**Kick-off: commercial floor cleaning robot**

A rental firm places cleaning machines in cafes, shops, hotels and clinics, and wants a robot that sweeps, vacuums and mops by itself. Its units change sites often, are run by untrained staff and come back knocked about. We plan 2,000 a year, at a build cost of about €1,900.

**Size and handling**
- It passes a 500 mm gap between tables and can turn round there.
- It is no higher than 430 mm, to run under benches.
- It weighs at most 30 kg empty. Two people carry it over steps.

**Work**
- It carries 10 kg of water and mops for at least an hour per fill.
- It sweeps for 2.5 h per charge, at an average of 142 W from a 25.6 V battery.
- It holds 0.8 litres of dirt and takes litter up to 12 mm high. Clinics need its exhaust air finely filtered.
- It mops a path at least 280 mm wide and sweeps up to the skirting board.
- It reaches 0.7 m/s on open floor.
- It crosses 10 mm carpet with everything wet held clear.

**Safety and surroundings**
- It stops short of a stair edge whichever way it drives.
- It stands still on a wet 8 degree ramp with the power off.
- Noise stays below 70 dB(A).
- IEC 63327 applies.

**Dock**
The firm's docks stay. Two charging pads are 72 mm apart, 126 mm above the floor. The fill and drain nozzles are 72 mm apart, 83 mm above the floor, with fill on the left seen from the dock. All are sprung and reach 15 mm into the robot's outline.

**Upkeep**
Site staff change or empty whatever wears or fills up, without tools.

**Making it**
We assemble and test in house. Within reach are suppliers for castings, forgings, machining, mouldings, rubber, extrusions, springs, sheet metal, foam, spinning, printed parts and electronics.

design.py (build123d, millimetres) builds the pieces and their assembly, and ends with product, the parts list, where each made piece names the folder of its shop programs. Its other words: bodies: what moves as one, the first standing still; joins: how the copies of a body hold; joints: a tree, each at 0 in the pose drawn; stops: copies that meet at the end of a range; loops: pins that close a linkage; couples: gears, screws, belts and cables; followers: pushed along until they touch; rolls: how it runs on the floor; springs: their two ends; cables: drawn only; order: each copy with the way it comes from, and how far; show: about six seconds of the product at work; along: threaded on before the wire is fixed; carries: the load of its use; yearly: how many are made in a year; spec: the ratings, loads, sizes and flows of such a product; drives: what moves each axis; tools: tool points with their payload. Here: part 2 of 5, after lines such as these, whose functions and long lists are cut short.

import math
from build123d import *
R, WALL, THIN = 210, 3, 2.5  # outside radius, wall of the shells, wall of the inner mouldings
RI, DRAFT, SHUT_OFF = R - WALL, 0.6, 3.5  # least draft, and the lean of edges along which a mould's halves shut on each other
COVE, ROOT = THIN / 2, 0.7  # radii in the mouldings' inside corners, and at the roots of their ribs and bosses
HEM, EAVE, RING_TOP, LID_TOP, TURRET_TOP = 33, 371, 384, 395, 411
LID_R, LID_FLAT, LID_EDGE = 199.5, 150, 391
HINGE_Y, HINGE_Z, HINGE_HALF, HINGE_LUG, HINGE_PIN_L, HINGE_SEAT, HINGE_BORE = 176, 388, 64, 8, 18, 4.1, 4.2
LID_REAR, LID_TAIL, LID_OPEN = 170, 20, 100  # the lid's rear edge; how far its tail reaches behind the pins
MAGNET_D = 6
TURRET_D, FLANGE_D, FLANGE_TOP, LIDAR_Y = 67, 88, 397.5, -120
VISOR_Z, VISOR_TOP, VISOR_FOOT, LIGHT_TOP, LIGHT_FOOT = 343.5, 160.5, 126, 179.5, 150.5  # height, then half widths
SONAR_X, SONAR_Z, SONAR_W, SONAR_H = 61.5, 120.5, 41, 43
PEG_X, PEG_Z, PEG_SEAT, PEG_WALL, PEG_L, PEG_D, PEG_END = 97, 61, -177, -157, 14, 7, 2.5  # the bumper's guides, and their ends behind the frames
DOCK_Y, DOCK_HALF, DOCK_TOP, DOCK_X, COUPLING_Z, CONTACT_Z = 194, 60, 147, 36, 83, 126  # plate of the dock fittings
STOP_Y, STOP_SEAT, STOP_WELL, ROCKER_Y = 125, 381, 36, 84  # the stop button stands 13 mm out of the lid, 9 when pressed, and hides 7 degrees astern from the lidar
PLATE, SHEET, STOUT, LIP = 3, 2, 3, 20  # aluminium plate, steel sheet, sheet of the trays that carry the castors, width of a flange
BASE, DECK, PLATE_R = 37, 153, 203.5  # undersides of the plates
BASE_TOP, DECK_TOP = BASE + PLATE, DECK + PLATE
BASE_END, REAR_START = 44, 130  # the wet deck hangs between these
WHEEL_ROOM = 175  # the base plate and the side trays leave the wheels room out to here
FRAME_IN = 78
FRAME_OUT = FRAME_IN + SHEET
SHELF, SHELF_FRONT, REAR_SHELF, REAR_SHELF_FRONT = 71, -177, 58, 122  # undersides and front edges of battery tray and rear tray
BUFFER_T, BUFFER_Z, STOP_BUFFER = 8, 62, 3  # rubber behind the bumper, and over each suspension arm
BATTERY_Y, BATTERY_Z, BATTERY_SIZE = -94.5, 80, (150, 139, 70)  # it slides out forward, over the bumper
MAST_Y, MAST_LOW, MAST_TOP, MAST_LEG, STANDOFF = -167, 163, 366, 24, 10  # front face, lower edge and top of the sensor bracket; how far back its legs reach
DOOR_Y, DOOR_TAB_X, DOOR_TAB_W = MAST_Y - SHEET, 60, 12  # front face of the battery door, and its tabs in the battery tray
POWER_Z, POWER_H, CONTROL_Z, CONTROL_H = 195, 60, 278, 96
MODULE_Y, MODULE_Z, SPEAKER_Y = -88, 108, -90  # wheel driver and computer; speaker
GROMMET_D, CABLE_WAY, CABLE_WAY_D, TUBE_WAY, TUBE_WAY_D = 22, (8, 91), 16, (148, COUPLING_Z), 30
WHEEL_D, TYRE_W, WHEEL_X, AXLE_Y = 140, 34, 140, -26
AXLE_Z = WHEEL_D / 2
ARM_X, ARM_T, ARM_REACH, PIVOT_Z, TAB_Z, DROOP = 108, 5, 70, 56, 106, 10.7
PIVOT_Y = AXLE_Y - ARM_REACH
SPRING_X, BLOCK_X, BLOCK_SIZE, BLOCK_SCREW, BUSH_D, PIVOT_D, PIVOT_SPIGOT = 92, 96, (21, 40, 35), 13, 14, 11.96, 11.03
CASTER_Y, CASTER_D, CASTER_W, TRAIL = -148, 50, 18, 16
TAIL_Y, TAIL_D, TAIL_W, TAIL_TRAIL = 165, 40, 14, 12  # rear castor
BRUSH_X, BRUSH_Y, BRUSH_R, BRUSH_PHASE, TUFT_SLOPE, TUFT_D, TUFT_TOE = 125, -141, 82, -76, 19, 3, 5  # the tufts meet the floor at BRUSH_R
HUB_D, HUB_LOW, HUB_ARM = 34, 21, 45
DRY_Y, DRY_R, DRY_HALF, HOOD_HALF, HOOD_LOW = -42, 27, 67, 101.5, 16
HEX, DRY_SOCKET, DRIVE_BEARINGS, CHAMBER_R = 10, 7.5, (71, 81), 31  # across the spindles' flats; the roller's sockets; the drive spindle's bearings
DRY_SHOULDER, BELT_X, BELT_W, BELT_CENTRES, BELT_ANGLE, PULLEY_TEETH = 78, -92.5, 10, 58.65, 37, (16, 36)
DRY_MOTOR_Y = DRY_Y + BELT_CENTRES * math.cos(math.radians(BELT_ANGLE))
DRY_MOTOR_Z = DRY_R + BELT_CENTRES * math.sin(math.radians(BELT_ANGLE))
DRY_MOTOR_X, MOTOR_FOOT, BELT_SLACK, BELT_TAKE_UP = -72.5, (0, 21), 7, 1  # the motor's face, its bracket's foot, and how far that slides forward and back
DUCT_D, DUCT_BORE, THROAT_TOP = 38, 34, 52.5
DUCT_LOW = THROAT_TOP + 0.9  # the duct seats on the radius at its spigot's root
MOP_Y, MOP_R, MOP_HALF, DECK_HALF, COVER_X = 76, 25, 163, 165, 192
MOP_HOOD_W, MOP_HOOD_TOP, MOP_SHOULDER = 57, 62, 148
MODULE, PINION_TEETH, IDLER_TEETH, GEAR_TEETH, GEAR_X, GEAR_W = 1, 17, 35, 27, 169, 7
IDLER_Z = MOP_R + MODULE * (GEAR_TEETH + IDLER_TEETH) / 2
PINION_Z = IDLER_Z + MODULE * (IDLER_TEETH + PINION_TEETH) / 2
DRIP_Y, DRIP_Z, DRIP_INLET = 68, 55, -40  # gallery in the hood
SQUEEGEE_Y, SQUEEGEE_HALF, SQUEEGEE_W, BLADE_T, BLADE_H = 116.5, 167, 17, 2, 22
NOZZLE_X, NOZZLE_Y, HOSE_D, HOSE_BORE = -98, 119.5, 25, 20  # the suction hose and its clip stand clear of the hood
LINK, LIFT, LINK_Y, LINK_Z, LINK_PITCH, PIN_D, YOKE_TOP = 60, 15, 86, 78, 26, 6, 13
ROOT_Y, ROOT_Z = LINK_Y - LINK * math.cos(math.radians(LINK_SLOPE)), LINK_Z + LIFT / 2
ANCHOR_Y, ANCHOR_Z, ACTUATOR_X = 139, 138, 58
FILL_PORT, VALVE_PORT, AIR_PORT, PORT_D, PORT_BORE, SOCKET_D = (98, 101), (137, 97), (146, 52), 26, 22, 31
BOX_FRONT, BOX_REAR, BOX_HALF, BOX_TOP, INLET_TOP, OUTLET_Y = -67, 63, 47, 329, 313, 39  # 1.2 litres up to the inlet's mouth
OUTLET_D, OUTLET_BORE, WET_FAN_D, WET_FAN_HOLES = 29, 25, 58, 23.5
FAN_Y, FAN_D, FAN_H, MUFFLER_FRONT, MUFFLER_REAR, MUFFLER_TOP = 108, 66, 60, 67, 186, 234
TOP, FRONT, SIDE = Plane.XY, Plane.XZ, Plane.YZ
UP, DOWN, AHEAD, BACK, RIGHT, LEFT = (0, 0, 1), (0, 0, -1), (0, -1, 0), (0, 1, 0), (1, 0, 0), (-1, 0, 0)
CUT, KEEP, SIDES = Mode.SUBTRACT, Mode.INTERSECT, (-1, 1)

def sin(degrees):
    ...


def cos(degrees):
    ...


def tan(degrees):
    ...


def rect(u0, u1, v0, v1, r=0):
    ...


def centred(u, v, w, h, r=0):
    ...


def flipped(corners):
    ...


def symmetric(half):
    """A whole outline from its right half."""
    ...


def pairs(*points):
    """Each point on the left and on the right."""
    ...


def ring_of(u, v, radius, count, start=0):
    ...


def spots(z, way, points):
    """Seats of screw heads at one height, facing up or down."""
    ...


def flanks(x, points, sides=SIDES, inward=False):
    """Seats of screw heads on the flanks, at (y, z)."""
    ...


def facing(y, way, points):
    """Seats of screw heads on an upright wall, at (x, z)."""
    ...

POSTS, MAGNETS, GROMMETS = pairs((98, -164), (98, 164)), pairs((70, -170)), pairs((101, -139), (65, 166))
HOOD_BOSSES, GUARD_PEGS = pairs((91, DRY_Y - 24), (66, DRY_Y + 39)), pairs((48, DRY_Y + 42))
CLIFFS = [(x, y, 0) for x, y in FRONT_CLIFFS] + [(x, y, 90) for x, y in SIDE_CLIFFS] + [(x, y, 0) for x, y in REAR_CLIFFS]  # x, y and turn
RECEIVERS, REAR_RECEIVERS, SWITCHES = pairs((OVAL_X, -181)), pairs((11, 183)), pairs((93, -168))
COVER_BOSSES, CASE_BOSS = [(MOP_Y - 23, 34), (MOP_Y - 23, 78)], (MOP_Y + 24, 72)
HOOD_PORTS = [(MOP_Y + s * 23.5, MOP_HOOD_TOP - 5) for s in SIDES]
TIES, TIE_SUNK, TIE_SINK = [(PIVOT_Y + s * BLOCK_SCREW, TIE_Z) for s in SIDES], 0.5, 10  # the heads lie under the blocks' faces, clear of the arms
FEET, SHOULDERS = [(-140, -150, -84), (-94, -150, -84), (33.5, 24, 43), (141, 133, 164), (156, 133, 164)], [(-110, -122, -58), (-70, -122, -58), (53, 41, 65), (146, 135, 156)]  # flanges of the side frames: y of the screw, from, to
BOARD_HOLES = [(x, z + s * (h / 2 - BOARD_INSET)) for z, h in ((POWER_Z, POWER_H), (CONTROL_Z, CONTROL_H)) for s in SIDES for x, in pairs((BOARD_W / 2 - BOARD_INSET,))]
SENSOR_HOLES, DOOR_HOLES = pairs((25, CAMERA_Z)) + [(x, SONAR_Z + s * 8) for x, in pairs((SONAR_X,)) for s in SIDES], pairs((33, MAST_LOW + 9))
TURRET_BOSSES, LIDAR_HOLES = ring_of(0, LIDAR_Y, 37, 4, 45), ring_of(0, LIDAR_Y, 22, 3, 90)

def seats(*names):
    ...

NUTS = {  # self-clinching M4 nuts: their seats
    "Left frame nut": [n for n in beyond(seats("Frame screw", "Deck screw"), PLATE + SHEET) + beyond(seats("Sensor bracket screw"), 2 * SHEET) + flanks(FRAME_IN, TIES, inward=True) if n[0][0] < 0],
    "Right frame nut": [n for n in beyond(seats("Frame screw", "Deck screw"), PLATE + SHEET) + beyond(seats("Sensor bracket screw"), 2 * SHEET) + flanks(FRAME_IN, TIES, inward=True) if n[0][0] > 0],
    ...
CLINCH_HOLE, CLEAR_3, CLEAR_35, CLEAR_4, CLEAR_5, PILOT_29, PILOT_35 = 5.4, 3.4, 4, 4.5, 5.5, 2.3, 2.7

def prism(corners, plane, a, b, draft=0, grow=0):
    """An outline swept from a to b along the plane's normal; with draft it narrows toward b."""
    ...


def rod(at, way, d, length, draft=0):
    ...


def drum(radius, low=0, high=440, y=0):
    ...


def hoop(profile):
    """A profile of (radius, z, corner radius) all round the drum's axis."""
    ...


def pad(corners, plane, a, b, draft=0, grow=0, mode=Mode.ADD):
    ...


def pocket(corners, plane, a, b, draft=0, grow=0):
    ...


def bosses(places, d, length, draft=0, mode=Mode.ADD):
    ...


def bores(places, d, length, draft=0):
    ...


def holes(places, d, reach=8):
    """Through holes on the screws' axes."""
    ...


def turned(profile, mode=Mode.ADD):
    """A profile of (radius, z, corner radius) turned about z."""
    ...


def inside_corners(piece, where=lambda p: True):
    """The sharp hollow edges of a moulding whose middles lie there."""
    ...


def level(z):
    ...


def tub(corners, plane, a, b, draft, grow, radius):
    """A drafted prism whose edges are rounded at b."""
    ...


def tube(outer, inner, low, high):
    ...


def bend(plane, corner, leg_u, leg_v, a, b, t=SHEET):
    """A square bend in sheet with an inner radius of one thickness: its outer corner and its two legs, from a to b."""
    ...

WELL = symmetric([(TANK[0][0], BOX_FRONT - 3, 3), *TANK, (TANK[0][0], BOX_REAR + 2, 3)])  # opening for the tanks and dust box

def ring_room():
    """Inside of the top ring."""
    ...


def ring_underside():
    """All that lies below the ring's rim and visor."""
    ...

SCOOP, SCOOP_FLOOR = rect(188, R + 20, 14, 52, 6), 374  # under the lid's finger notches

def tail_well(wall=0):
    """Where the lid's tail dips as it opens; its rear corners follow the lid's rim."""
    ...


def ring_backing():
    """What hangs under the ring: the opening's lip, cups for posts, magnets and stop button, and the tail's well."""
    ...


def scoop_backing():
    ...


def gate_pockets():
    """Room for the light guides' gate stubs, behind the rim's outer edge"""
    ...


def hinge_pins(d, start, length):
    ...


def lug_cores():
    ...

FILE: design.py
def make_top_ring():
    with BuildPart() as ring:
        turned([(0, VISOR_Z), (R + 0.4, VISOR_Z), (R, RING_TOP - 3), (R - 3, RING_TOP), (0, RING_TOP)])
        add([ring_room(), ring_underside()], mode=CUT)
        add(ring_backing())
        fillet(inside_corners(ring, level(RING_TOP - WALL)), COVE)
        add(scoop_backing())
        for angle in (-22, -8, 8, 22, 42, 75, 105, 138, 158, 172, 188, 202):  # ribs that back the shells' top edges
            rib = [(RI - 8, RING_TOP - 1), (RI - 4, EAVE - 5), (RI - 0.6, EAVE - 5), (RI - 0.2, EAVE), (RI + 1, EAVE), (RI + 1, RING_TOP - 2.5)]
            add(prism(rib, FRONT.rotated((0, 0, angle)), -1, 1) & prism(centred(0, 0, 500, 2), TOP.rotated((0, 0, angle)), RING_TOP, EAVE - 6, 0.6))
        lug = [(HINGE_Y - 4.3, RING_TOP - 1), (HINGE_Y + 16, RING_TOP - 1), (HINGE_Y + 1.9, HINGE_Z + 4.2, 4), (HINGE_Y - 4.1, HINGE_Z + 4.2, 4)]
        for s in SIDES:
            add(prism(lug, SIDE, -R, R) & prism(rect(*sorted((s * (HINGE_HALF + 0.5), s * (HINGE_HALF + 0.5 + HINGE_LUG))), 0, R), TOP, RING_TOP - 1, LID_TOP, DRAFT))
        well = tail_well()
        add(well.solid().fillet(1, well.edges().group_by(Axis.Z)[0]), mode=CUT)
        add([prism(corners, TOP, SCOOP_FLOOR, RING_TOP + 1, -1) for corners in (SCOOP, flipped(SCOOP))], mode=CUT)
        bores(spots(STOP_SEAT, UP, [(0, STOP_Y)]), STOP_WELL, 14, -1)
        fillet(inside_corners(ring, lambda p: level(STOP_SEAT)(p) and math.hypot(p.X, p.Y - STOP_Y) < STOP_WELL / 2 + 1), COVE)
        holes(spots(STOP_SEAT, UP, [(0, STOP_Y)]), 16.2, 4)  # stop button, 16 mm panel hole
        pocket(centred(0, ROCKER_Y, 19.2, 12.9), TOP, RING_TOP - 4, RING_TOP + 1)  # rocker switch cut-out
        pocket(WELL, TOP, SCOOP_FLOOR - THIN, RING_TOP + 1, -1, 1.2)
        bores(seats("Ring screw"), 10.6, 12, -1)
        holes(seats("Ring screw"), CLEAR_5)
        holes(seats("Turret screw"), CLEAR_3, 4)
        holes(spots(RING_TOP, UP, [(0, LIDAR_Y)]), 62, 4)
        bores(spots(RING_TOP, DOWN, MAGNETS), MAGNET_D + 0.2, 3)
        add([*hinge_pins(HINGE_SEAT, HINGE_HALF, HINGE_LUG + 1), *lug_cores(), *gate_pockets()], mode=CUT)
    return ring.part


LID_CORNER = 29.5  # the rear is cut back beside the tail, and the rim ends square at this angle from the rear
LID_PLAN = symmetric([(R, -R), (R, R * cos(LID_CORNER)), (R * sin(LID_CORNER), R * cos(LID_CORNER)), (LID_REAR * tan(LID_CORNER), LID_REAR), (HINGE_HALF, LID_REAR), (HINGE_HALF, HINGE_Y + LID_TAIL)])
HINGE_START = HINGE_HALF + 0.5 + HINGE_LUG - HINGE_PIN_L


def lid_dome(inset):
    return hoop([(0, RING_TOP - 1), (LID_R - inset + 0.2, RING_TOP - 1), (LID_R - inset, LID_EDGE - inset), (LID_FLAT, LID_TOP - inset, 200), (0, LID_TOP - inset)])


def lid_room():
    return lid_dome(WALL) & prism(LID_PLAN, TOP, RING_TOP - 1, LID_TOP, 1, -THIN)


def finger_notches():
    return [prism([(11, RING_TOP - 1), (55, RING_TOP - 1), (50, RING_TOP + 3.5, 2), (16, RING_TOP + 3.5, 2)], SIDE, s * 180, s * 300) for s in SIDES]


# Ribs lead the stop's load from the tail into the lid; over the dust box they are shallow, and they fade out before the turret
LID_RIBS, LID_RIB_LOW, LID_RIB_BENDS = (4.5, 13.5, 23, 33, 43, HINGE_START - 2.5, HINGE_HALF - 2.5), LID_TOP - 7, (-78, -10, 76, 130)


def lid_rib(x):
    """The middle ones end in the stop button's hole, and the outer ones in the knuckles."""
    start, end = LID_RIB_BENDS[0] - 1 if abs(x) > STOP_WELL / 2 + 4 else STOP_Y, HINGE_Y + LID_TAIL - 1 if abs(x) < HINGE_START else HINGE_Y
    crest = [*zip(LID_RIB_BENDS, (LID_TOP - WALL + 0.5, LID_RIB_LOW + 0.3, LID_RIB_LOW + 0.3, RING_TOP)), (R, RING_TOP), (R, LID_TOP), (LID_RIB_BENDS[0], LID_TOP)]
    return prism(rect(x - 0.8, x + 0.8, start, end), TOP, RING_TOP, LID_TOP, -DRAFT) & prism(crest, SIDE, -R, R) & lid_dome(1)


def make_lid():
    with BuildPart() as lid:
        add(hoop([(0, RING_TOP), (LID_R + 0.1, RING_TOP), (LID_R - 0.1, LID_EDGE, 3), (LID_FLAT, LID_TOP, 200), (0, LID_TOP)]))
        add(prism(LID_PLAN, TOP, RING_TOP, LID_TOP + 1, 1), mode=KEEP)
        add(lid_room(), mode=CUT)
        for s in SIDES:  # knuckles
            pad(rect(*sorted((s * (HINGE_START - 2.5), s * (HINGE_HALF - 1))), HINGE_Y - 4.5, HINGE_Y + 4.5), TOP, RING_TOP, LID_EDGE - 0.5, -1)
        add([lid_rib(x) for x, in pairs(*zip(LID_RIBS))])
        bosses(spots(RING_TOP + 0.3, UP, MAGNETS), MAGNET_D + 4, 6, -1)  # magnet cups and ribs
        bores(spots(RING_TOP + 0.3, UP, MAGNETS), MAGNET_D + 0.2, 3)
        bores(spots(RING_TOP + 0.3, UP, MAGNETS), MAGNET_D - 2, 4.8)
        for radius in (30, 70):
            turned([(radius, LID_TOP - 2), (radius + 2, LID_TOP - 2), (radius + 1.7, LID_RIB_LOW), (radius + 0.3, LID_RIB_LOW)])
        holes(spots(LID_TOP, UP, [(0, LIDAR_Y)]), FLANGE_D + 2.4)
        holes(spots(LID_TOP, UP, [(0, STOP_Y)]), STOP_WELL + 4, 12)
        add([*hinge_pins(HINGE_BORE, HINGE_START - 0.5, HINGE_PIN_L), *finger_notches()], mode=CUT)
    return lid.part


def make_turret_cover():
    """About the lidar's axis."""
    a, b = FLANGE_D / 2, TURRET_D / 2
    with BuildPart() as cover:
        turned([(a + 0.2, RING_TOP), (a, FLANGE_TOP, 0.8), (b + 0.2, FLANGE_TOP, 0.8), (b, TURRET_TOP, 2), (0, TURRET_TOP), (0, TURRET_TOP - 2), (b - 2, TURRET_TOP - 2, 0.8),
                (b - 1.8, FLANGE_TOP - 2, 1.5), (a - 2, FLANGE_TOP - 2, 1), (a - 1.8, RING_TOP)])
        places = spots(RING_TOP, UP, [(x, y - LIDAR_Y) for x, y in TURRET_BOSSES])
        bosses(places, 6, 12, -0.6)
        fillet(inside_corners(cover), 0.5)
        bores(places, PILOT_29 + 0.1, 10, DRAFT)
    return cover.part


# Chassis

def tapped(places, d, depth, pitch):
    """Blind threads, each with the tap drill's deeper hole and point."""
    core = d - pitch
    bores(places, d, depth)
    bores(places, core, depth + 4 * pitch)
    add([Solid.make_cone(core / 2, 0, 0.3 * core, Plane(Vector(at) + Vector(way) * (depth + 4 * pitch), z_dir=way)) for at, way in places], mode=CUT)


def sensor_windows(cliffs):
    """Each cliff sensor's socket stands up through the plate."""
    for x, y, turn in cliffs:
        pocket(centred(x, y, *((7, 5.5) if turn else (5.5, 7)), 1), TOP, BASE, BASE_TOP)


def make_base_plate():
    with BuildPart() as plate:
        add(drum(PLATE_R, BASE, BASE_TOP))
        pocket(rect(-R, R, BASE_END, R), TOP, BASE, BASE_TOP)
        well = [(ARM_X + 4.5, PIVOT_Y + 1, 4), (163, PIVOT_Y + 1, 4), (WHEEL_ROOM, -70, 10), (WHEEL_ROOM, R), (ARM_X + 4.5, R)]
        hood = symmetric([(79, DRY_Y - 34.5, 2), (79, DRY_Y - 16, 2), (102.5, DRY_Y - 16, 2), (102.5, DRY_Y + 16, 2), (79, DRY_Y + 16, 2), (79, DRY_Y + 34.5, 2), (27, DRY_Y + 34.5, 2), (22, 24, 14)])
        wing = rect(174, R, -R, -48)  # the rim is cut back under the bumper's wings
        for opening in (well, flipped(well), hood, rect(BELT_X - 7, BELT_X + 7, DRY_Y, DRY_Y + 34.5, 2)):
            pocket(opening, TOP, BASE, BASE_TOP)
        add([prism(corners, TOP, BASE, BASE_TOP) - drum(PLATE_R - 3.5) for corners in (wing, flipped(wing))], mode=CUT)
        fillet(plate.edges().filter_by(Axis.Z).group_by(Axis.Y)[-1], 3)  # the corners that a hand meets in the arches
        holes(spots(BASE, UP, [(0, CASTER_Y)]), 84)
        holes(spots(BASE, UP, pairs((BRUSH_X, BRUSH_Y))), 12.3)
        sensor_windows(CLIFFS[:-2])
        for (x, y, z), way in seats("Motor bracket screw, thread lock"):
            pocket(rect(x - CLEAR_4 / 2, x + CLEAR_4 / 2, y - BELT_SLACK - CLEAR_4 / 2, y + BELT_TAKE_UP + CLEAR_4 / 2, 2), TOP, BASE, BASE_TOP)
        holes(seats("Frame screw"), CLEAR_4)
        holes(seats("Brush motor screw", "Floor sensor screw", "Cliff sensor screw", "Speaker screw"), CLEAR_3)
        holes(spots(BASE, UP, [(0, SPEAKER_Y), *ring_of(0, SPEAKER_Y, 8, 6, 30)]), 5)
        holes(seats("Pivot block screw"), CLEAR_5)
        holes(seats("Hood screw"), CLEAR_35)
        holes(NUTS["Base plate nut"], CLINCH_HOLE)
    return plate.part


def make_rear_plate():
    with BuildPart() as plate:
        add(drum(PLATE_R, BASE, BASE_TOP))
        pad(rect(-150, 150, REAR_START, R, 3), TOP, BASE, BASE_TOP, mode=KEEP)
        holes(spots(BASE, UP, [(0, TAIL_Y)]), 52)
        pocket(centred(NOZZLE_X, NOZZLE_Y, HOSE_D + 9, HOSE_D + 9, 10), TOP, BASE, BASE_TOP)  # the suction hose rises here
        sensor_windows(CLIFFS[-2:])
        holes(seats("Frame screw"), CLEAR_4)
        holes(seats("Cliff sensor screw"), CLEAR_3)
        holes(NUTS["Rear plate nut"], CLINCH_HOLE)
    return plate.part


PORTS, DRAINS = pairs(FILL_PORT, VALVE_PORT) + flipped([AIR_PORT]), pairs((118, 116))  # what is spilt in the tank well drips on to the floor by the squeegee
SLEEVE_NOSE, SLEEVE_H, POST_D, TAP_DEPTH = 42, 36, 14, 12
SPRING_SPIGOT_D = 8.7  # shank of a blind M6 clinch standoff, which centres each wheel spring


def make_upper_deck():
    with BuildPart() as deck:
        add(drum(PLATE_R, DECK, DECK_TOP))
        leg = MAST_Y + MAST_LEG + 1
        pocket(symmetric([(FRAME_OUT + 4, -R, 0), (FRAME_OUT + 4, leg, 2), (FRAME_OUT - 2, leg, 2), (FRAME_OUT - 2, MAST_Y + 4.5, 2)]), TOP, DECK, DECK_TOP)  # room for the sensor bracket and its legs
        for points, d in ((PORTS, SOCKET_D), (GROMMETS, GROMMET_D), ([(0, 0)], DUCT_D + 0.4), ([(0, OUTLET_Y)], OUTLET_D + 2), ([(0, FAN_Y)], SLEEVE_NOSE), (DRAINS, 8)):
            holes(spots(DECK, UP, points), d)
        holes(seats("Deck screw"), CLEAR_4)
        holes(seats("Post screw"), CLEAR_5)
        holes(seats("Line laser screw", "Manifold screw", "Fan housing screw", "Wet fan screw"), CLEAR_3)
        holes(spots(DECK, UP, pairs((SPRING_X, AXLE_Y))), SPRING_SPIGOT_D)
        holes(NUTS["Upper deck nut"], CLINCH_HOLE)
    return deck.part


def tab_height(y, z, angle):
    """Where a corner of the arm's tab stands when the arm has swung."""
    return PIVOT_Z + (y - PIVOT_Y) * sin(angle) + (z - PIVOT_Z) * cos(angle)


def side_frame(side):
    """Drawn on the right; side says whose holes it gets."""
    low, high = BASE_TOP + 2 * SHEET, DECK - 2 * SHEET
    web = [(PEG_WALL + 2 * SHEET, low), (BASE_END, low), (BASE_END, 81, 3), (LINK_Y - 16, 81, 3), (LINK_Y - 16, 132, 4), (LINK_Y + 16, 132, 4), (LINK_Y + 16, 81, 3),
           (REAR_START - 5, 74, 6), (REAR_START - 5, low), (176, low), (176, high), (MAST_Y + 5, high, 2), (MAST_Y + 5, 101, 2), (PEG_WALL + 2 * SHEET, 92, 4)]
    window = rect(AXLE_Y - 13, AXLE_Y + 19, tab_height(AXLE_Y + 10, TAB_Z - ARM_T, -DROOP), TAB_Z + STOP_BUFFER, 1)  # the robot stands on the buffer at its top edge; its sill ends the wheel's drop
    mine = lambda places: [((side * x, y, z), way) for (x, y, z), way in places if x * side > 0]
    with BuildPart() as frame:
        pad(web, SIDE, FRAME_IN, FRAME_OUT)
        for y0, y1 in sorted({f[1:] for f in FEET}):
            bend(FRONT, (FRAME_OUT, BASE_TOP), -LIP, 6, -y1, -y0)
        for y0, y1 in sorted({f[1:] for f in SHOULDERS}):
            bend(FRONT, (FRAME_IN, DECK), LIP, -6, -y1, -y0)
        bend(TOP, (FRAME_IN, PEG_WALL), 33, 6, PEG_Z - 13, PEG_Z + 13)  # carries the bumper
        pocket(window, SIDE, FRAME_IN, FRAME_OUT)
        holes(facing(PEG_WALL, BACK, [(PEG_X, PEG_Z)]), PEG_D + 0.5)
        holes(flanks(FRAME_IN, [(ROOT_Y, ROOT_Z), (ROOT_Y, ROOT_Z + LINK_PITCH), (ANCHOR_Y, ANCHOR_Z)], (1,)), PIN_D + 0.2)
        holes(flanks(FRAME_IN, [TUBE_WAY], (1,)), TUBE_WAY_D)
        holes(flanks(FRAME_IN, [CABLE_WAY], (1,)), CABLE_WAY_D)
        holes(mine(seats("Battery tray screw", "Rear tray screw")), CLEAR_4)
        holes(mine(seats("Module screw")), CLEAR_3)
        holes(mine(NUTS["Left frame nut"] + NUTS["Right frame nut"]), CLINCH_HOLE, 4)
        if side < 0:
            pocket(rect(DRY_MOTOR_Y - BELT_SLACK - 4, DRY_MOTOR_Y + BELT_TAKE_UP + 4, BASE, DRY_MOTOR_Z + 4, 4), SIDE, FRAME_IN, FRAME_OUT)  # for the dry motor's shaft
            mirror(about=SIDE, mode=Mode.REPLACE)
    return frame.part


def make_left_frame():
    return side_frame(-1)


def make_right_frame():
    return side_frame(1)


def make_motor_bracket():
    """Carries the dry motor; its foot passes under the left frame, and slides in two slots of the base plate to slacken or tension the belt."""
    front, rear = MOTOR_FOOT
    with BuildPart() as bracket:
        bend(FRONT, (DRY_MOTOR_X, BASE_TOP), BELT_X - 12 - DRY_MOTOR_X, 4 * STOUT, -rear, -front, STOUT)
        pad(rect(DRY_MOTOR_Y - 16.5, rear, BASE_TOP + 3 * STOUT, DRY_MOTOR_Z + 18.5, 2), SIDE, DRY_MOTOR_X - STOUT, DRY_MOTOR_X)
        holes([((DRY_MOTOR_X, DRY_MOTOR_Y, DRY_MOTOR_Z), LEFT)], 16.2, 4)
        holes(seats("Dry motor screw, thread lock"), CLEAR_3, 4)
        holes(seats("Motor bracket screw, thread lock"), 4, PLATE + STOUT + 1)
    return bracket.part


def make_battery_tray():
    rear, half = BATTERY_Y + BATTERY_SIZE[1] / 2 + 0.5 + STOUT, FRAME_IN - 2 * STOUT
    with BuildPart() as tray:
        ear = DOOR_TAB_X - DOOR_TAB_W
        pad(symmetric([(ear, SHELF_FRONT + 2 * STOUT), (ear, DOOR_Y - 6, 2), (half, DOOR_Y - 6, 4), (half, rear - 2 * STOUT)]), TOP, SHELF, SHELF + STOUT)
        for s in SIDES:
            pocket(centred(s * DOOR_TAB_X, DOOR_Y + STOUT / 2, DOOR_TAB_W + 1, STOUT), TOP, SHELF, SHELF + STOUT)
            for y0, y1 in ((-150, -119), (-75, -61)):
                bend(FRONT, (s * FRAME_IN, SHELF + STOUT), -8 * s, -LIP + 1, -y1, -y0, STOUT)
        bend(SIDE, (rear, SHELF), -8, LIP, -64, 64, STOUT)
        bend(SIDE, (SHELF_FRONT, SHELF + STOUT), 8, -18, -44, 44, STOUT)  # stiffens the castor's seat, and backs the bumper's buffer
        holes(seats("Battery tray screw", "Caster screw"), 4, SHEET + STOUT + 1)
    return tray.part


CONTACT_BUSH_D, FILL_THREAD, DRAIN_THREAD = 9, 12, 16


def make_rear_tray():
    """Carries the rear castor and the pumps; its upright is the plate of the dock fittings."""
    half = FRAME_IN - 2 * STOUT
    with BuildPart() as tray:
        pad(rect(-half, half, REAR_SHELF_FRONT, DOCK_Y - 2 * STOUT, 4), TOP, REAR_SHELF, REAR_SHELF + STOUT)
        for s in SIDES:
            bend(FRONT, (s * FRAME_IN, REAR_SHELF + STOUT), -8 * s, -16.5, -175, -134, STOUT)
        bend(SIDE, (DOCK_Y, REAR_SHELF), -8, DOCK_TOP - REAR_SHELF, -DOCK_HALF, DOCK_HALF, STOUT)
        holes(seats("Rear tray screw"), 4, SHEET + STOUT + 1)
        holes(seats("Pump screw", "Floor sensor screw"), CLEAR_3)
        holes(spots(REAR_SHELF, UP, [(0, TAIL_Y)]), 8.5)
        for points, d in (([(DOCK_X, COUPLING_Z)], FILL_THREAD + 0.4), ([(-DOCK_X, COUPLING_Z)], DRAIN_THREAD + 0.4), (pairs((DOCK_X, CONTACT_Z)), CONTACT_BUSH_D + 0.2),
                          ([(x, REAR_SHELF + 17) for x, y in REAR_RECEIVERS], 8)):
            holes(facing(DOCK_Y, BACK, points), d, 4)
    return tray.part


def make_bumper_buffer():
    with BuildPart() as buffer:
        pad(centred(0, 0, 60, 12, 2), TOP, 0, BUFFER_T)
    return buffer.part


PLUG_WINDOW = rect(-22, 13, MAST_LOW + 6, POWER_Z + 4, 3)  # the battery's plug and the main fuse face forward through it


def make_sensor_bracket():
    """Stands astride the battery on two legs."""
    half, edge = FRAME_OUT - SHEET, MAST_Y + 2 * SHEET
    leg = [(edge, 100, 3), (MAST_Y + MAST_LEG, 100, 3), (MAST_Y + MAST_LEG, MAST_LOW, 6), (MAST_Y + 16, MAST_LOW + 20), (edge, MAST_LOW + 20)]
    with BuildPart() as bracket:
        pad(rect(-half, half, MAST_LOW, MAST_TOP - 2 * SHEET), FRONT, -MAST_Y - SHEET, -MAST_Y)
        for s in SIDES:
            bend(TOP, (s * (FRAME_OUT + SHEET), MAST_Y), -6 * s, 16, MAST_LOW, MAST_TOP - 10)
            pad(leg, SIDE, s * FRAME_OUT, s * (FRAME_OUT + SHEET))
        bend(SIDE, (MAST_Y, MAST_TOP), LIDAR_Y + 34 - MAST_Y, -6, -36, 36)
        pocket(PLUG_WINDOW, FRONT, -MAST_Y - SHEET, -MAST_Y)
        holes(seats("Sensor bracket screw"), CLEAR_4, 4)
        holes(seats("Range bar screw", "Lidar screw"), CLEAR_3, 4)
        holes(facing(MAST_Y, BACK, BOARD_HOLES), 4.2, 4)
        holes(NUTS["Sensor bracket nut"], CLINCH_HOLE, 4)
        holes(spots(MAST_TOP, UP, [(0, LIDAR_Y)]), 16, 4)  # for the lidar's plug
    return bracket.part


def make_battery_door():
    """Stands in two slots of the battery tray and comes off by two screws, with camera and sonars; the battery's leads pass over its shoulder."""
    foot, shoulder, (x, z), tab = SHELF + STOUT, SONAR_Z + 15, DOOR_HOLES[1], DOOR_TAB_W / 2
    with BuildPart() as door:
        pad(symmetric([(DOOR_TAB_X - tab, foot + 2, 1), (DOOR_TAB_X - tab, SHELF, 1), (DOOR_TAB_X + tab, SHELF, 1), (DOOR_TAB_X + tab, foot), (FRAME_IN - 4, foot, 2), (FRAME_IN - 4, shoulder, 3),
                       (x + 6.5, shoulder, 3), (x + 6.5, z + 7, 3), (x - 8, z + 7, 3), (x - 8, MAST_LOW + 5, 2)]), FRONT, -MAST_Y, -DOOR_Y)
        holes(seats("Battery door screw"), CLEAR_4, 4)
        holes(seats("Sensor screw"), CLEAR_3, 4)
    return door.part


def make_post():
    with BuildPart() as post:
        Cylinder(POST_D / 2, EAVE - DECK_TOP, align=(Align.CENTER, Align.CENTER, Align.MIN))
        tapped([((0, 0, 0), UP), ((0, 0, EAVE - DECK_TOP), DOWN)], 5, TAP_DEPTH, 0.8)
    return post.part


def foam_pad(thickness):
    with BuildPart() as foam:
        pad(centred(0, 0, 100, 40, 6), TOP, 0, thickness)
    return foam.part


def make_battery_pad():
    return foam_pad(4)


def make_battery_cushion():
    return foam_pad(BATTERY_Z - SHELF - STOUT + 2)


# Suspension

def make_right_arm():
    web = [(PIVOT_Y - 13, PIVOT_Z - 12, 10), (PIVOT_Y + 16, PIVOT_Z - 12, 30), (AXLE_Y - 14, AXLE_Z - 15, 20), (AXLE_Y + 14, AXLE_Z - 12, 3), (AXLE_Y + 14, TAB_Z - 2 * ARM_T),
           (AXLE_Y - 16, TAB_Z - 2 * ARM_T), (AXLE_Y - 36, AXLE_Z + 5, 20), (PIVOT_Y - 13, PIVOT_Z + 12, 10)]
    with BuildPart() as arm:
        pad(web, SIDE, ARM_X, ARM_X + ARM_T)
        bend(FRONT, (ARM_X + ARM_T, TAB_Z), FRAME_IN - 1.5 - ARM_X - ARM_T, -2 * ARM_T - 2, -AXLE_Y - 10, -AXLE_Y + 10, ARM_T)
        pocket(rect(AXLE_Y - 6.1, AXLE_Y + 20, AXLE_Z - 5.1, AXLE_Z + 5.1, 2), SIDE, ARM_X, ARM_X + ARM_T)  # takes the axle's flats
        holes(flanks(ARM_X, [(PIVOT_Y, PIVOT_Z)], (1,)), 11)
        holes(seats("Arm spring stud"), 6)
    return arm.part


def make_left_arm():
    with BuildPart() as arm:
        add(make_right_arm())
        mirror(about=SIDE, mode=Mode.REPLACE)
    return arm.part


# Round pieces that lie across the robot are drawn along z, with z = 0 in the robot's middle plane.
PIVOT_START, PIVOT_END, PIVOT_GROOVE, PIN_HALF, PIN_GROOVE = FRAME_OUT + 0.5, ARM_X + ARM_T + 4, BLOCK_X - BLOCK_SIZE[0] / 2 - 2.65, FRAME_OUT + 4, FRAME_OUT + 0.2

def make_pivot_pin():
    start, end, a, b = PIVOT_START, PIVOT_END, PIVOT_D / 2, PIVOT_SPIGOT / 2
    with BuildPart() as pin:
        turned([(0, start), (a - 0.5, start), (a, start + 0.5), (a, ARM_X), (b, ARM_X), (b, end - 0.5), (b - 0.3, end), (0, end)])
        turned(rect(4.5, 7, PIVOT_GROOVE, PIVOT_GROOVE + 1.2), CUT)  # for a DIN 6799 clip
    return pin.part


BLOCK_TIES = [((BLOCK_SIZE[0] / 2, y - PIVOT_Y, z - BASE_TOP), LEFT) for y, z in TIES]


def lead_in(places, d, size=0.5):
    """Chamfers at the mouths of bores."""
    add([Solid.make_cone(d / 2 + size, d / 2 - 0.5, size + 0.5, Plane(at, z_dir=way)) for at, way in places], mode=CUT)


def make_pivot_block():
    with BuildPart() as block:
        Box(*BLOCK_SIZE, align=(Align.CENTER, Align.CENTER, Align.MIN))
        holes([((0, 0, PIVOT_Z - BASE_TOP), RIGHT)], BUSH_D, 20)
        lead_in(flanks(BLOCK_SIZE[0] / 2, [(0, PIVOT_Z - BASE_TOP)], inward=True), BUSH_D)
        tapped(spots(0, UP, [(0, s * BLOCK_SCREW) for s in SIDES]), 5, TAP_DEPTH, 0.8)
        bores(BLOCK_TIES, CLEAR_4, BLOCK_SIZE[0])
        lead_in(BLOCK_TIES, CLEAR_4, (TIE_SINK - CLEAR_4) / 2)
    return block.part


def make_arm_buffer():
    """A channel that grips the top edge of the frame's window; the origin is on that edge."""
    with BuildPart() as buffer:
        pad(centred(0, 1, SHEET + 3, 2 * STOP_BUFFER + 2), FRONT, -12, 12)
        pocket(rect(-SHEET / 2, SHEET / 2, 0, 9), FRONT, -12, 12)
    return buffer.part


def plain_ring(outer, inner, low, high):
    with BuildPart() as ring:
        tube(outer, inner, low, high)
    return ring.part


# The wheel springs give 68 N as fitted, less than each wheel's load: the robot stands level on the stops whichever tank is full, and a wheel only drops into dips.
WHEEL_SPRING, BUMPER_SPRING = {"wire": 1.6, "outer": 18, "active_coils": 6, "free_length": 75}, {"wire": 0.8, "outer": 11, "active_coils": 6, "free_length": 28}


def make_wheel_spring():
    return plain_ring(WHEEL_SPRING["outer"], WHEEL_SPRING["outer"] - 2 * WHEEL_SPRING["wire"], 0, DECK - TAB_Z)


def make_bumper_spring():
    return plain_ring(BUMPER_SPRING["outer"], BUMPER_SPRING["outer"] - 2 * BUMPER_SPRING["wire"], 0, PEG_WALL - PEG_SEAT)


PEG_BORE, PEG_GROOVE = 3.7, (6, -0.05, 0.8)  # the groove's diameter, start and width, for a DIN 6799 clip


def make_bumper_guide():
    """Screwed to the bumper on the bench; z = 0 is the back of the frame's flange, where its clip lies."""
    r, (groove, start, width) = PEG_D / 2, PEG_GROOVE
    with BuildPart() as guide:
        turned([(PEG_BORE / 2, -PEG_L), (r, -PEG_L), (r, PEG_END - 0.3), (r - 0.3, PEG_END), (PEG_BORE / 2, PEG_END)])
        turned(rect(groove / 2, r + 1, start, start + width), CUT)
    return guide.part


# Side brushes

def tuft_height(radius):
    return TUFT_D / 2 + 0.2 + (BRUSH_R - radius) * tan(TUFT_SLOPE)


ARM_ROOF = [(HUB_D / 2 + 0.1, HEM), (HUB_D / 2 + 0.4, tuft_height(HUB_D / 2) + 3), (HUB_ARM, tuft_height(HUB_ARM) + 3)]
TUFT_WAY, TUFT_MOUTH = Vector(cos(TUFT_SLOPE), 0, -sin(TUFT_SLOPE)), Vector(HUB_ARM - 0.2, 0, tuft_height(HUB_ARM - 0.2))


def brush_hub():
    """The hub as moulded, before the holes for the tufts are drilled."""
    arm = [(6, HEM), *ARM_ROOF, (HUB_ARM - 0.4, tuft_height(HUB_ARM) - 2.8), (6, tuft_height(6) - 3.4)]
    with BuildPart() as hub:
        turned([(0, HUB_LOW), (8, HUB_LOW), (14, HUB_LOW + 6, 10), (HUB_D / 2, HEM), (0, HEM)])
        for angle in (0, 120, 240):
            add((prism(arm, FRONT, -4, 4) & prism(rect(0, 60, -3, 3), TOP, HEM, 5, 1.5)).rotate(Axis.Z, angle))
        turned([(5.2, HEM + 1), (5.5, HUB_LOW + 5), (9, HUB_LOW + 5), (HUB_D / 2 - 2, HEM + 1)], CUT)
        add(rod((0, 0, HUB_LOW + 2), UP, 6, 12) & prism(rect(-4, 2.5, -4, 4), TOP, 0, 40), mode=CUT)  # for the 6 mm D shaft
        holes(spots(HUB_LOW, UP, [(0, 0)]), CLEAR_3, 3)
    return hub.part


def make_brush_hub():
    with BuildPart() as hub:
        add(brush_hub())
        add([rod(TUFT_MOUTH + TUFT_WAY * 2, -TUFT_WAY, TUFT_D, 14).rotate(Axis.Z, angle) for angle in (0, 120, 240)], mode=CUT)
    return hub.part


def make_bristle_tuft():
    """The floor bends its tip level."""
    knee, r = Vector(BRUSH_R, 0, tuft_height(BRUSH_R)), TUFT_D / 2 - 0.03
    root = TUFT_MOUTH - TUFT_WAY * 10
    with BuildPart() as tuft:
        with BuildLine() as path:
            FilletPolyline(root, knee, knee + Vector(TUFT_TOE, 0, 0), radius=12)
        with BuildSketch(Plane(root, z_dir=TUFT_WAY)):
            Circle(r)
        sweep(path=path.line)
    return tuft.part


# Dry roller

HOOD_PLAN = symmetric([(HOOD_HALF + 0.3, DRY_Y - 36, 4), (HOOD_HALF + 0.3, DRY_Y + 36, 4), (75, DRY_Y + 36, 2), (75, 7, 5), (26, 7, 4), (22, 23, 16)])
THROAT = symmetric([(24, -30, 5), (19.6, 21, 18.5)])
CHAMBER = (-DRY_HALF - 2, DRY_HALF + DRY_SOCKET + 0.7)  # on the right it has room for the roller to slide off its drive spindle
SMALL_BEARING_D, DRIVE_MOUTH, GUARD_MAGNET_D, GUARD_STOP = 16, 85.6, 10, (DRY_SHOULDER + 9.4, DRY_Y)
SMALL_SEAT = SMALL_BEARING_D - 0.08  # a press fit on the 688 bearings, also when the hood is warm


def tunnel(radius, x0, x1, draft=1, flare=None):
    """An arch over the dry roller's axis, open downward, from x0 to x1 at its foot; flare is the draft of its sides, if that differs."""
    foot, lean = HOOD_LOW - 1, (DRY_R + radius - HOOD_LOW + 1) * tan(flare or draft)
    arch = symmetric([(radius + lean / 2, foot), (radius - lean / 2, DRY_R + radius, radius - lean / 2 - 0.01)])
    ends = [(x0, foot), (x1, foot), (x1 - 60 * tan(draft), foot + 60), (x0 + 60 * tan(draft), foot + 60)]
    return prism([(y + DRY_Y, *rest) for y, *rest in arch], SIDE, -110, 110) & prism(ends, FRONT, 0, 90)


def vault(radius, x0, x1, edge, flare=None):
    """An arch whose ends have rounded edges."""
    arch = tunnel(radius, x0, x1, flare=flare).solid()
    ends = [face for face in arch.faces() if abs(face.normal_at().X) > 0.9]
    return arch.fillet(edge, [e for face in ends for e in face.edges() if e.center().Z > HOOD_LOW])


def hood_end():
    """All that lies beyond the hood's open left end, which leans."""
    x = -HOOD_HALF - 0.3
    return prism([(x, HOOD_LOW), (x + 40 * tan(SHUT_OFF), HOOD_LOW + 40), (-R, HOOD_LOW + 40), (-R, HOOD_LOW)], FRONT, -R, R)


def hood_room():
    rooms = [vault(CHAMBER_R, *CHAMBER, COVE), tunnel(9.5, DRY_HALF, 88), tunnel(11.1, DRY_SHOULDER - 0.3, 88, 0.55)]  # chamber, shoulder and saddle for the idle spindle's 608 bearing
    ends = [vault(13.8, -HOOD_HALF - 3, -DRIVE_MOUTH, ROOT, SHUT_OFF), vault(14, DRIVE_MOUTH, HOOD_HALF - THIN, 1)]  # the left one is open, so that the belt slips off its pulley
    return rooms + ends + [tub(THROAT, TOP, HOOD_LOW - 1, THROAT_TOP - THIN, 1, -THIN, 1)]


def drive_bore(seat):
    """Takes the drive spindle's two 688 bearings, which go in through the hood's left end."""
    start = lambda x: (-x, DRY_Y, DRY_R)
    return rod(start(DRIVE_MOUTH + 1), LEFT, SMALL_SEAT + 2, 60, -1) + [rod(start(DRIVE_BEARINGS[0]), LEFT, seat, 20), rod(start(DRIVE_BEARINGS[0]), RIGHT, 13, 3, 1),
                                                                       Solid.make_cone(7, 9, 2, Plane(start(DRIVE_MOUTH - 1.2), z_dir=LEFT))]


def make_brush_hood(seat=SMALL_SEAT):
    with BuildPart() as hood:
        add(tunnel(CHAMBER_R + THIN, CHAMBER[0] - THIN, CHAMBER[1] + THIN))
        pad(THROAT, TOP, HOOD_LOW - 1, THROAT_TOP, 1)
        pad(HOOD_PLAN, TOP, HOOD_LOW, HOOD_LOW + THIN)
        fillet(inside_corners(hood, lambda p: p.Z > HOOD_LOW + 1), 1)
        add([tunnel(13.8, 0, 90), tunnel(10.5, -90, 0), *[tunnel(16.3, *sorted((s * (DRIVE_MOUTH - THIN), s * HOOD_HALF))) for s in SIDES]])
        fillet(inside_corners(hood, lambda p: p.Z > HOOD_LOW + 1 and abs(p.X) < HOOD_HALF - 1), 1)
        bosses(spots(THROAT_TOP, UP, [(0, 0)]), DUCT_BORE - 0.1, 10, DRAFT)  # the duct seats round it, in a fillet of cement
        fillet(inside_corners(hood, level(THROAT_TOP)), COVE)
        bosses(spots(BASE, DOWN, HOOD_BOSSES), 7.2, BASE - HOOD_LOW - 1, -DRAFT)
        bosses(spots(HOOD_LOW, UP, HOOD_BOSSES), GUARD_MAGNET_D + 4, 5, 1)
        fillet(inside_corners(hood, level(HOOD_LOW + 5)), ROOT)
        pocket(centred(0, 0, 300, 300), TOP, 0, HOOD_LOW)
        bosses(spots(HOOD_LOW, DOWN, GUARD_PEGS), 4, 4, 2)
        add([*hood_room(), hood_end(), drive_bore(seat)], mode=CUT)
        bores(spots(THROAT_TOP - THIN - 0.1, UP, [(0, 0)]), DUCT_BORE - 4.5, 14, DRAFT)
        pocket(rect(-HOOD_HALF - 2, BELT_X + 5.8, DRY_Y - 6, DRY_Y + 18), TOP, HOOD_LOW + THIN, 50, -DRAFT)  # way out for the belt
        bores(spots(HOOD_LOW, UP, HOOD_BOSSES), GUARD_MAGNET_D + 0.2, 3)
        bores(spots(HOOD_LOW, UP, HOOD_BOSSES), 4.4, 8.2, 1)
        bores(spots(BASE, DOWN, HOOD_BOSSES), PILOT_35 + 0.1, 11, DRAFT)
    return hood.part


MOUTH, SKIRT_T = centred(0, DRY_Y, 2 * DRY_HALF + 4, 2 * DRY_R + 4, 6), 1.4  # the opening in the guard


def make_brush_guard():
    """Held by four magnets and two pegs. With it off, the roller slides to the right off its drive spindle, and drops out."""
    with BuildPart() as guard:
        pad(HOOD_PLAN, TOP, HOOD_LOW - SHEET, HOOD_LOW)
        pocket(MOUTH, TOP, 0, HOOD_LOW)
        pocket(centred(BELT_X, DRY_Y, BELT_W + 2, 13, 1), TOP, 0, HOOD_LOW)
        holes(spots(HOOD_LOW, UP, GUARD_PEGS), CLEAR_4)
        holes(spots(HOOD_LOW, UP, [GUARD_STOP]), 4.2)
    return guard.part


def skirt_room():
    return prism(MOUTH, TOP, HOOD_LOW - SHEET, 0, 1, 0.2)


def skirt_inlet():
    return prism(rect(-R, R, DRY_Y - 2 * DRY_R, DRY_Y - DRY_R + 5), TOP, HOOD_LOW - SHEET, -1, -SHUT_OFF)


def make_brush_lip():
    """A skirt down to the floor beside and behind the mouth. Its front is open: all the air enters there, and litter up to the guard's 14 mm."""
    top = HOOD_LOW - SHEET
    with BuildPart() as lip:
        pad(MOUTH, TOP, top, top - 1.6, grow=5)
        pad(MOUTH, TOP, top, 0, 2, SKIRT_T + 0.4)
        add([skirt_room(), skirt_inlet()], mode=CUT)
    return lip.part


GEAR_HUB, CROSS_PIN_D = (16, 6), 2.5
CROSS_PIN_Z = GEAR_W + GEAR_HUB[1] / 2
JOURNAL_D = 8.01  # m5 in the bearings
# Lengths of nose and journal
DRY_SPINDLE, IDLE_SPINDLE = (DRIVE_BEARINGS[0] - DRY_HALF + DRY_SOCKET - 0.5, -BELT_X + BELT_W / 2 - DRIVE_BEARINGS[0]), (DRY_SHOULDER - DRY_HALF + DRY_SOCKET - 0.5, 7)
WET_SPINDLE = (IDLE_SPINDLE[0], GEAR_X + GEAR_W + GEAR_HUB[1] - MOP_SHOULDER)


def hexagon(flats):
    return ring_of(0, 0, flats / 2 / cos(30), 6)


def spindle(nose, journal):
    """Hexagon bar, whose nose enters a roller's socket, with an 8 mm journal; z = 0 is the shoulder."""
    r = JOURNAL_D / 2
    with BuildPart() as shaft:
        pad(hexagon(HEX), TOP, -nose, journal)
        turned([(0, -nose), (4, -nose), (6, 2 - nose), (6, -0.5), (4.9, -0.5), (4.9, 0), (r, 0), (r, journal - 0.5), (r - 0.5, journal), (0, journal)], KEEP)
    return shaft.part


def make_dry_roller_shaft():
    return spindle(*DRY_SPINDLE)


def make_idle_spindle():
    return spindle(*IDLE_SPINDLE)


def make_duct():
    return plain_ring(DUCT_D, DUCT_BORE, 0, DECK_TOP - DUCT_LOW)


# Wet deck

HOOD_FRONT, HOOD_REAR, HOOD_EDGE = MOP_Y - MOP_HOOD_W / 2, MOP_Y + MOP_HOOD_W / 2, 30
PORT_CORE, DRIP_BORE, DRIP_HOLES, WRINGER = 3.3, 5, range(-150, 151, 30), 23.4  # screw ports, water gallery, its jets, and the rib that wrings the sleeve by 1 mm
HOOD_SIDE = [(MOP_HOOD_W / 2 - THIN, MOP_HOOD_TOP - 9, 1), (MOP_HOOD_W / 2 - 9, MOP_HOOD_TOP - 9, 3), (MOP_HOOD_W / 2 - 9, MOP_HOOD_TOP - THIN, 1)]
GALLERY = [(DRIP_Y - MOP_Y + y, z, r) for y, z, r in ((4.4, MOP_HOOD_TOP - THIN, 1), (4.4, DRIP_Z - 4.2, 3.5), (-4.4, DRIP_Z - 4.2, 3.5), (-4.4, MOP_HOOD_TOP - THIN, 1))]
MOP_SECTION = [(MOP_Y + y, *rest) for y, *rest in (
    (MOP_HOOD_W / 2, MOP_HOOD_TOP, 2), (MOP_HOOD_W / 2, HOOD_EDGE, 0.5), (WRINGER, HOOD_EDGE, 0.5), (WRINGER, HOOD_EDGE + 1.5, 0.5), (MOP_HOOD_W / 2 - THIN, HOOD_EDGE + 4, 1), *HOOD_SIDE, *GALLERY,
    *flipped(HOOD_SIDE)[::-1], (THIN - MOP_HOOD_W / 2, HOOD_EDGE, 0.5), (-MOP_HOOD_W / 2, HOOD_EDGE, 0.5), (-MOP_HOOD_W / 2, MOP_HOOD_TOP, 2))]
PORT_MOUTHS, PORT_DEPTH = flanks(DECK_HALF, HOOD_PORTS, inward=True), 12
CASE = [(HOOD_FRONT - 1, 7.5, 14), (97, 7.5, 18), (106, 40, 30), (106, 84, 12), (92, 103, 10), (HOOD_FRONT - 1, 103, 10)]
CASE_R = RI - 3.8  # the gear cover follows the shell, with room for the play of the links


def make_mop_hood():
    with BuildPart() as hood:
        pad(MOP_SECTION, SIDE, -DECK_HALF, DECK_HALF)
        holes(flanks(0, HOOD_PORTS, (1,)), PORT_CORE, DECK_HALF)
        holes(flanks(0, [(DRIP_Y, DRIP_Z)], (1,)), DRIP_BORE, DECK_HALF)
        bores(PORT_MOUTHS, 4, PORT_DEPTH)
        holes(seats("Deck bracket screw", "Squeegee screw"), 3, 6)
        bores(spots(MOP_HOOD_TOP, DOWN, [(DRIP_INLET, DRIP_Y)]), 5, MOP_HOOD_TOP - DRIP_Z)
        bores(spots(DRIP_Z, DOWN, [(x, DRIP_Y) for x in DRIP_HOLES]), 1.2, 5)
    return hood.part


BEARING_D, SEAT_DEPTH = 22, 7.1
BEARING_SEAT = BEARING_D - 0.06  # a press fit on the 608 bearings, also wet and warm


def end_wall(wall, plan, seat, depth):
    """What both ends of the wet deck share, drawn on the right: wall, boss for 608 bearings, and two pads that locate it in the hood."""
    axis = flanks(MOP_SHOULDER, [(MOP_Y, MOP_R)], (1,))
    pad(plan, SIDE, DECK_HALF, DECK_HALF + WALL)
    for s in SIDES:
        pad(centred(MOP_Y + s * (MOP_HOOD_W / 2 - THIN - 1.6), MOP_HOOD_TOP - 13.1, 3, 8, 1.2), SIDE, DECK_HALF, DECK_HALF - 1.3, 3)
    bosses(axis, 27, DECK_HALF - MOP_SHOULDER, -1)
    fillet(inside_corners(wall, lambda p: math.dist((p.Y, p.Z), (MOP_Y, MOP_R)) < 15), COVE)
    bores(axis, seat, depth, 0.52 if seat < BEARING_SEAT else 0)
    lead_in(axis, BEARING_SEAT)
    bores(axis, 18, depth + 0.9, 1)
    holes(seats("End plate screw"), CLEAR_4)


def end_plate_core():
    return rod((DECK_HALF + WALL, MOP_Y, MOP_R), LEFT, 21.6, DECK_HALF + WALL - MOP_SHOULDER - SEAT_DEPTH - 3.4, 1)


def make_end_plate(seat=BEARING_SEAT):
    """Comes off by two thumb screws, with its spindle; the wet roller then draws out to the left."""
    with BuildPart() as plate:
        end_wall(plate, [(HOOD_FRONT, MOP_HOOD_TOP, 3), (HOOD_FRONT, 28, 10), (MOP_Y - 15, 9, 12), (MOP_Y + 15, 9, 12), (HOOD_REAR, 28, 10), (HOOD_REAR, MOP_HOOD_TOP, 3)], seat, SEAT_DEPTH)
        cap = flanks(DECK_HALF + WALL, [(MOP_Y, MOP_R)], (1,))
        bosses(cap, 30, 10, 2)
        bores(cap, 24.5, 10, -2)
        fillet(inside_corners(plate, lambda p: p.X > DECK_HALF + 1), 0.9)
        add(end_plate_core(), mode=CUT)
        mirror(about=SIDE, mode=Mode.REPLACE)
    return plate.part


def make_gear_case(seat=BEARING_SEAT):
    with BuildPart() as case:
        end_wall(case, CASE, seat, SEAT_DEPTH + 7)
        holes(flanks(DECK_HALF, [(MOP_Y, MOP_R)], (1,)), 16, 4)  # seat of the lip seal
        holes(flanks(DECK_HALF, [(MOP_Y, PINION_Z)], (1,)), 16.2)
        holes(flanks(DECK_HALF, [(MOP_Y, IDLER_Z)], (1,)), IDLER_PIN_D - 0.04)
        holes(seats("Mop motor screw") + seats("Gear cover screw")[2:], CLEAR_3, 4)
        bosses(flanks(DECK_HALF + WALL, COVER_BOSSES, (1,)), 7, GEAR_W + 2, 1)
        fillet(inside_corners(case, lambda p: p.X > DECK_HALF + 1), ROOT)
        bores([((GEAR_X + GEAR_W + 1, y, z), LEFT) for y, z in COVER_BOSSES], PILOT_29 + 0.1, 9, DRAFT)
    return case.part


def cover_room():
    room = (prism(CASE, SIDE, DECK_HALF + WALL - 1, COVER_X - 2, 1, -2) & drum(CASE_R - 2)).solid()
    floor = [face for face in room.faces() if face.normal_at().X > 0.5]
    return room.fillet(1, [edge for a, b in (floor, floor[::-1]) for edge in a.edges() if edge not in b.edges()])


def cover_wells():
    return [rod(at, way, 10.2, 15, -1) & drum(CASE_R - 1) & prism(CASE, SIDE, 0, COVER_X - 1, grow=-1) for at, way in flanks(GEAR_X + GEAR_W + 1, COVER_BOSSES, (1,))]


def make_gear_cover():
    pin, rear = flanks(GEAR_X + GEAR_W + 0.4, [(MOP_Y, IDLER_Z)], (1,)), flanks(DECK_HALF + WALL, [CASE_BOSS], (1,))
    with BuildPart() as cover:
        add(prism(CASE, SIDE, DECK_HALF + WALL, COVER_X, 1) & drum(CASE_R))
        add(cover_room(), mode=CUT)
        add(cover_wells())
        add(rod(*pin[0], 10, 15, -1) & drum(CASE_R - 1))
        fillet(inside_corners(cover, lambda p: math.hypot(p.Y - MOP_Y, p.Z - IDLER_Z) < 6), 1)
        bores(pin, 6.05, 7.2)
        add(rod(*rear[0], 7, 12, -1) & drum(CASE_R - 1))
        bores(rear, PILOT_29 + 0.1, 7, DRAFT)
        bores(seats("Gear cover screw")[:2], 6.2, 15, -1)
        holes(seats("Gear cover screw")[:2], CLEAR_3, 3)
    return cover.part


BACKLASH, PINION_BORE, IDLER_BORE, GEAR_BORE = 0.08, 6.02, 10, 8.03
IDLER_PIN_D, IDLER_PIN_L, IDLER_COLLAR = 5.97, 18, (9, 0.8)
PINION_HUB = (13, 6)
PINION_TAP = [((PINION_HUB[0] / 2, 0, GEAR_W + PINION_HUB[1] / 2), LEFT)]


def spur_gear(teeth, bore):
    pitch = MODULE * teeth / 2
    base, root, tip = pitch * cos(20), pitch - 1.25 * MODULE, pitch + MODULE
    involute = lambda r: math.degrees(math.tan(a := math.acos(min(base / r, 1))) - a)
    half = lambda r: math.degrees((math.pi * MODULE / 2 - BACKLASH) / 2 / pitch) + involute(pitch) - involute(r)
    flank = [root] * (root < base) + [max(root, base) + (tip - max(root, base)) * k / 4 for k in range(5)]
    tooth = [(r, -half(r)) for r in flank] + [(r, half(r)) for r in flank[::-1]]
    with BuildPart() as gear:
        with BuildSketch():
            Polygon(*[(r * cos(a + 360 * k / teeth), r * sin(a + 360 * k / teeth)) for k in range(teeth) for r, a in tooth], align=None)
            Circle(bore / 2, mode=CUT)
        extrude(amount=GEAR_W)
    return gear.part


def make_pinion():
    with BuildPart() as pinion:
        add(spur_gear(PINION_TEETH, PINION_BORE))
        tube(PINION_HUB[0], PINION_BORE, GEAR_W, GEAR_W + PINION_HUB[1])
        bores(PINION_TAP, 3, 5.5)
    return pinion.part


def make_idler_gear():
    return spur_gear(IDLER_TEETH, IDLER_BORE)


def make_idler_pin():
    """Its collar lies on the gear case, and its far end in a blind hole of the cover."""
    r, (collar, thick) = IDLER_PIN_D / 2, IDLER_COLLAR
    with BuildPart() as pin:
        turned([(0, 0), (r - 0.3, 0), (r, 0.3), (r, WALL), (collar / 2, WALL), (collar / 2, WALL + thick), (r, WALL + thick), (r, IDLER_PIN_L - 0.3), (r - 0.3, IDLER_PIN_L), (0, IDLER_PIN_L)])
    return pin.part


def make_roller_gear():
    with BuildPart() as gear:
        add(spur_gear(GEAR_TEETH, GEAR_BORE))
        tube(GEAR_HUB[0], GEAR_BORE, GEAR_W, GEAR_W + GEAR_HUB[1])
        holes([((0, 0, CROSS_PIN_Z), RIGHT)], CROSS_PIN_D, 10)
    return gear.part


def make_wet_roller_shaft():
    with BuildPart() as shaft:
        add(spindle(*WET_SPINDLE))
        holes([((0, 0, GEAR_X + CROSS_PIN_Z - MOP_SHOULDER), BACK)], CROSS_PIN_D)
    return shaft.part


CORE_D, CORE_BORE, PLUG_D, PLUG_L, PLUG_X = 36, 32, 31.8, 20, MOP_SHOULDER - 1  # the plugs are bonded with epoxy, their mouths at PLUG_X: the roller floats 1 mm between its spindles
PLUG_FLAT = PLUG_D / 2 - 0.6  # keeps the gate's stub off the core's bore, and is filled with the epoxy


def make_roller_core():
    return plain_ring(CORE_D, CORE_BORE, -MOP_HALF, MOP_HALF)


def make_roller_plug():
    """A cup with a blind hexagon socket; z = 0 is its mouth."""
    r, floor = PLUG_D / 2, THIN - PLUG_L
    with BuildPart() as plug:
        turned([(0, -PLUG_L), (r - 0.7, -PLUG_L), (r - 0.18, 0.5 - PLUG_L), (r, 0), (r - 2, 0), (r - 2.4, floor), (8, floor), (7.7, 0), (0, 0)])
        for angle in range(0, 360, 60):
            add(prism(rect(7, r - 1, -0.9, 0.9), TOP, floor, 0, DRAFT).rotate(Axis.Z, angle))
        fillet(inside_corners(plug), 1)
        add(tub([(u, v, 0.9) for u, v in hexagon(HEX + 0.45)], TOP, 0, floor, 0.52, 0, ROOT), mode=CUT)
        add(Solid.make_cone(6.6, 4.6, 2, Plane((0, 0, 0), z_dir=DOWN)), mode=CUT)
        pocket(rect(PLUG_FLAT, r + 1, -6, 6), TOP, 0, -PLUG_L, -DRAFT)
    return plug.part


SQUEEGEE_LOW, NOZZLE_TOP, NOZZLE_BARB, NOZZLE_D, CUFF_LOW = 14, 48, 42, HOSE_BORE + 0.8, 26
SQUEEGEE, BUTTONS = centred(0, SQUEEGEE_Y, 2 * SQUEEGEE_HALF, SQUEEGEE_W, SQUEEGEE_W / 2 - 0.1), [(x, SQUEEGEE_Y) for x in (-156, -118, -72, -22, 22, 72, 118, 156)]


def squeegee_room():
    return tub(SQUEEGEE, TOP, SQUEEGEE_LOW, BLADE_H, DRAFT, -0.1, COVE)
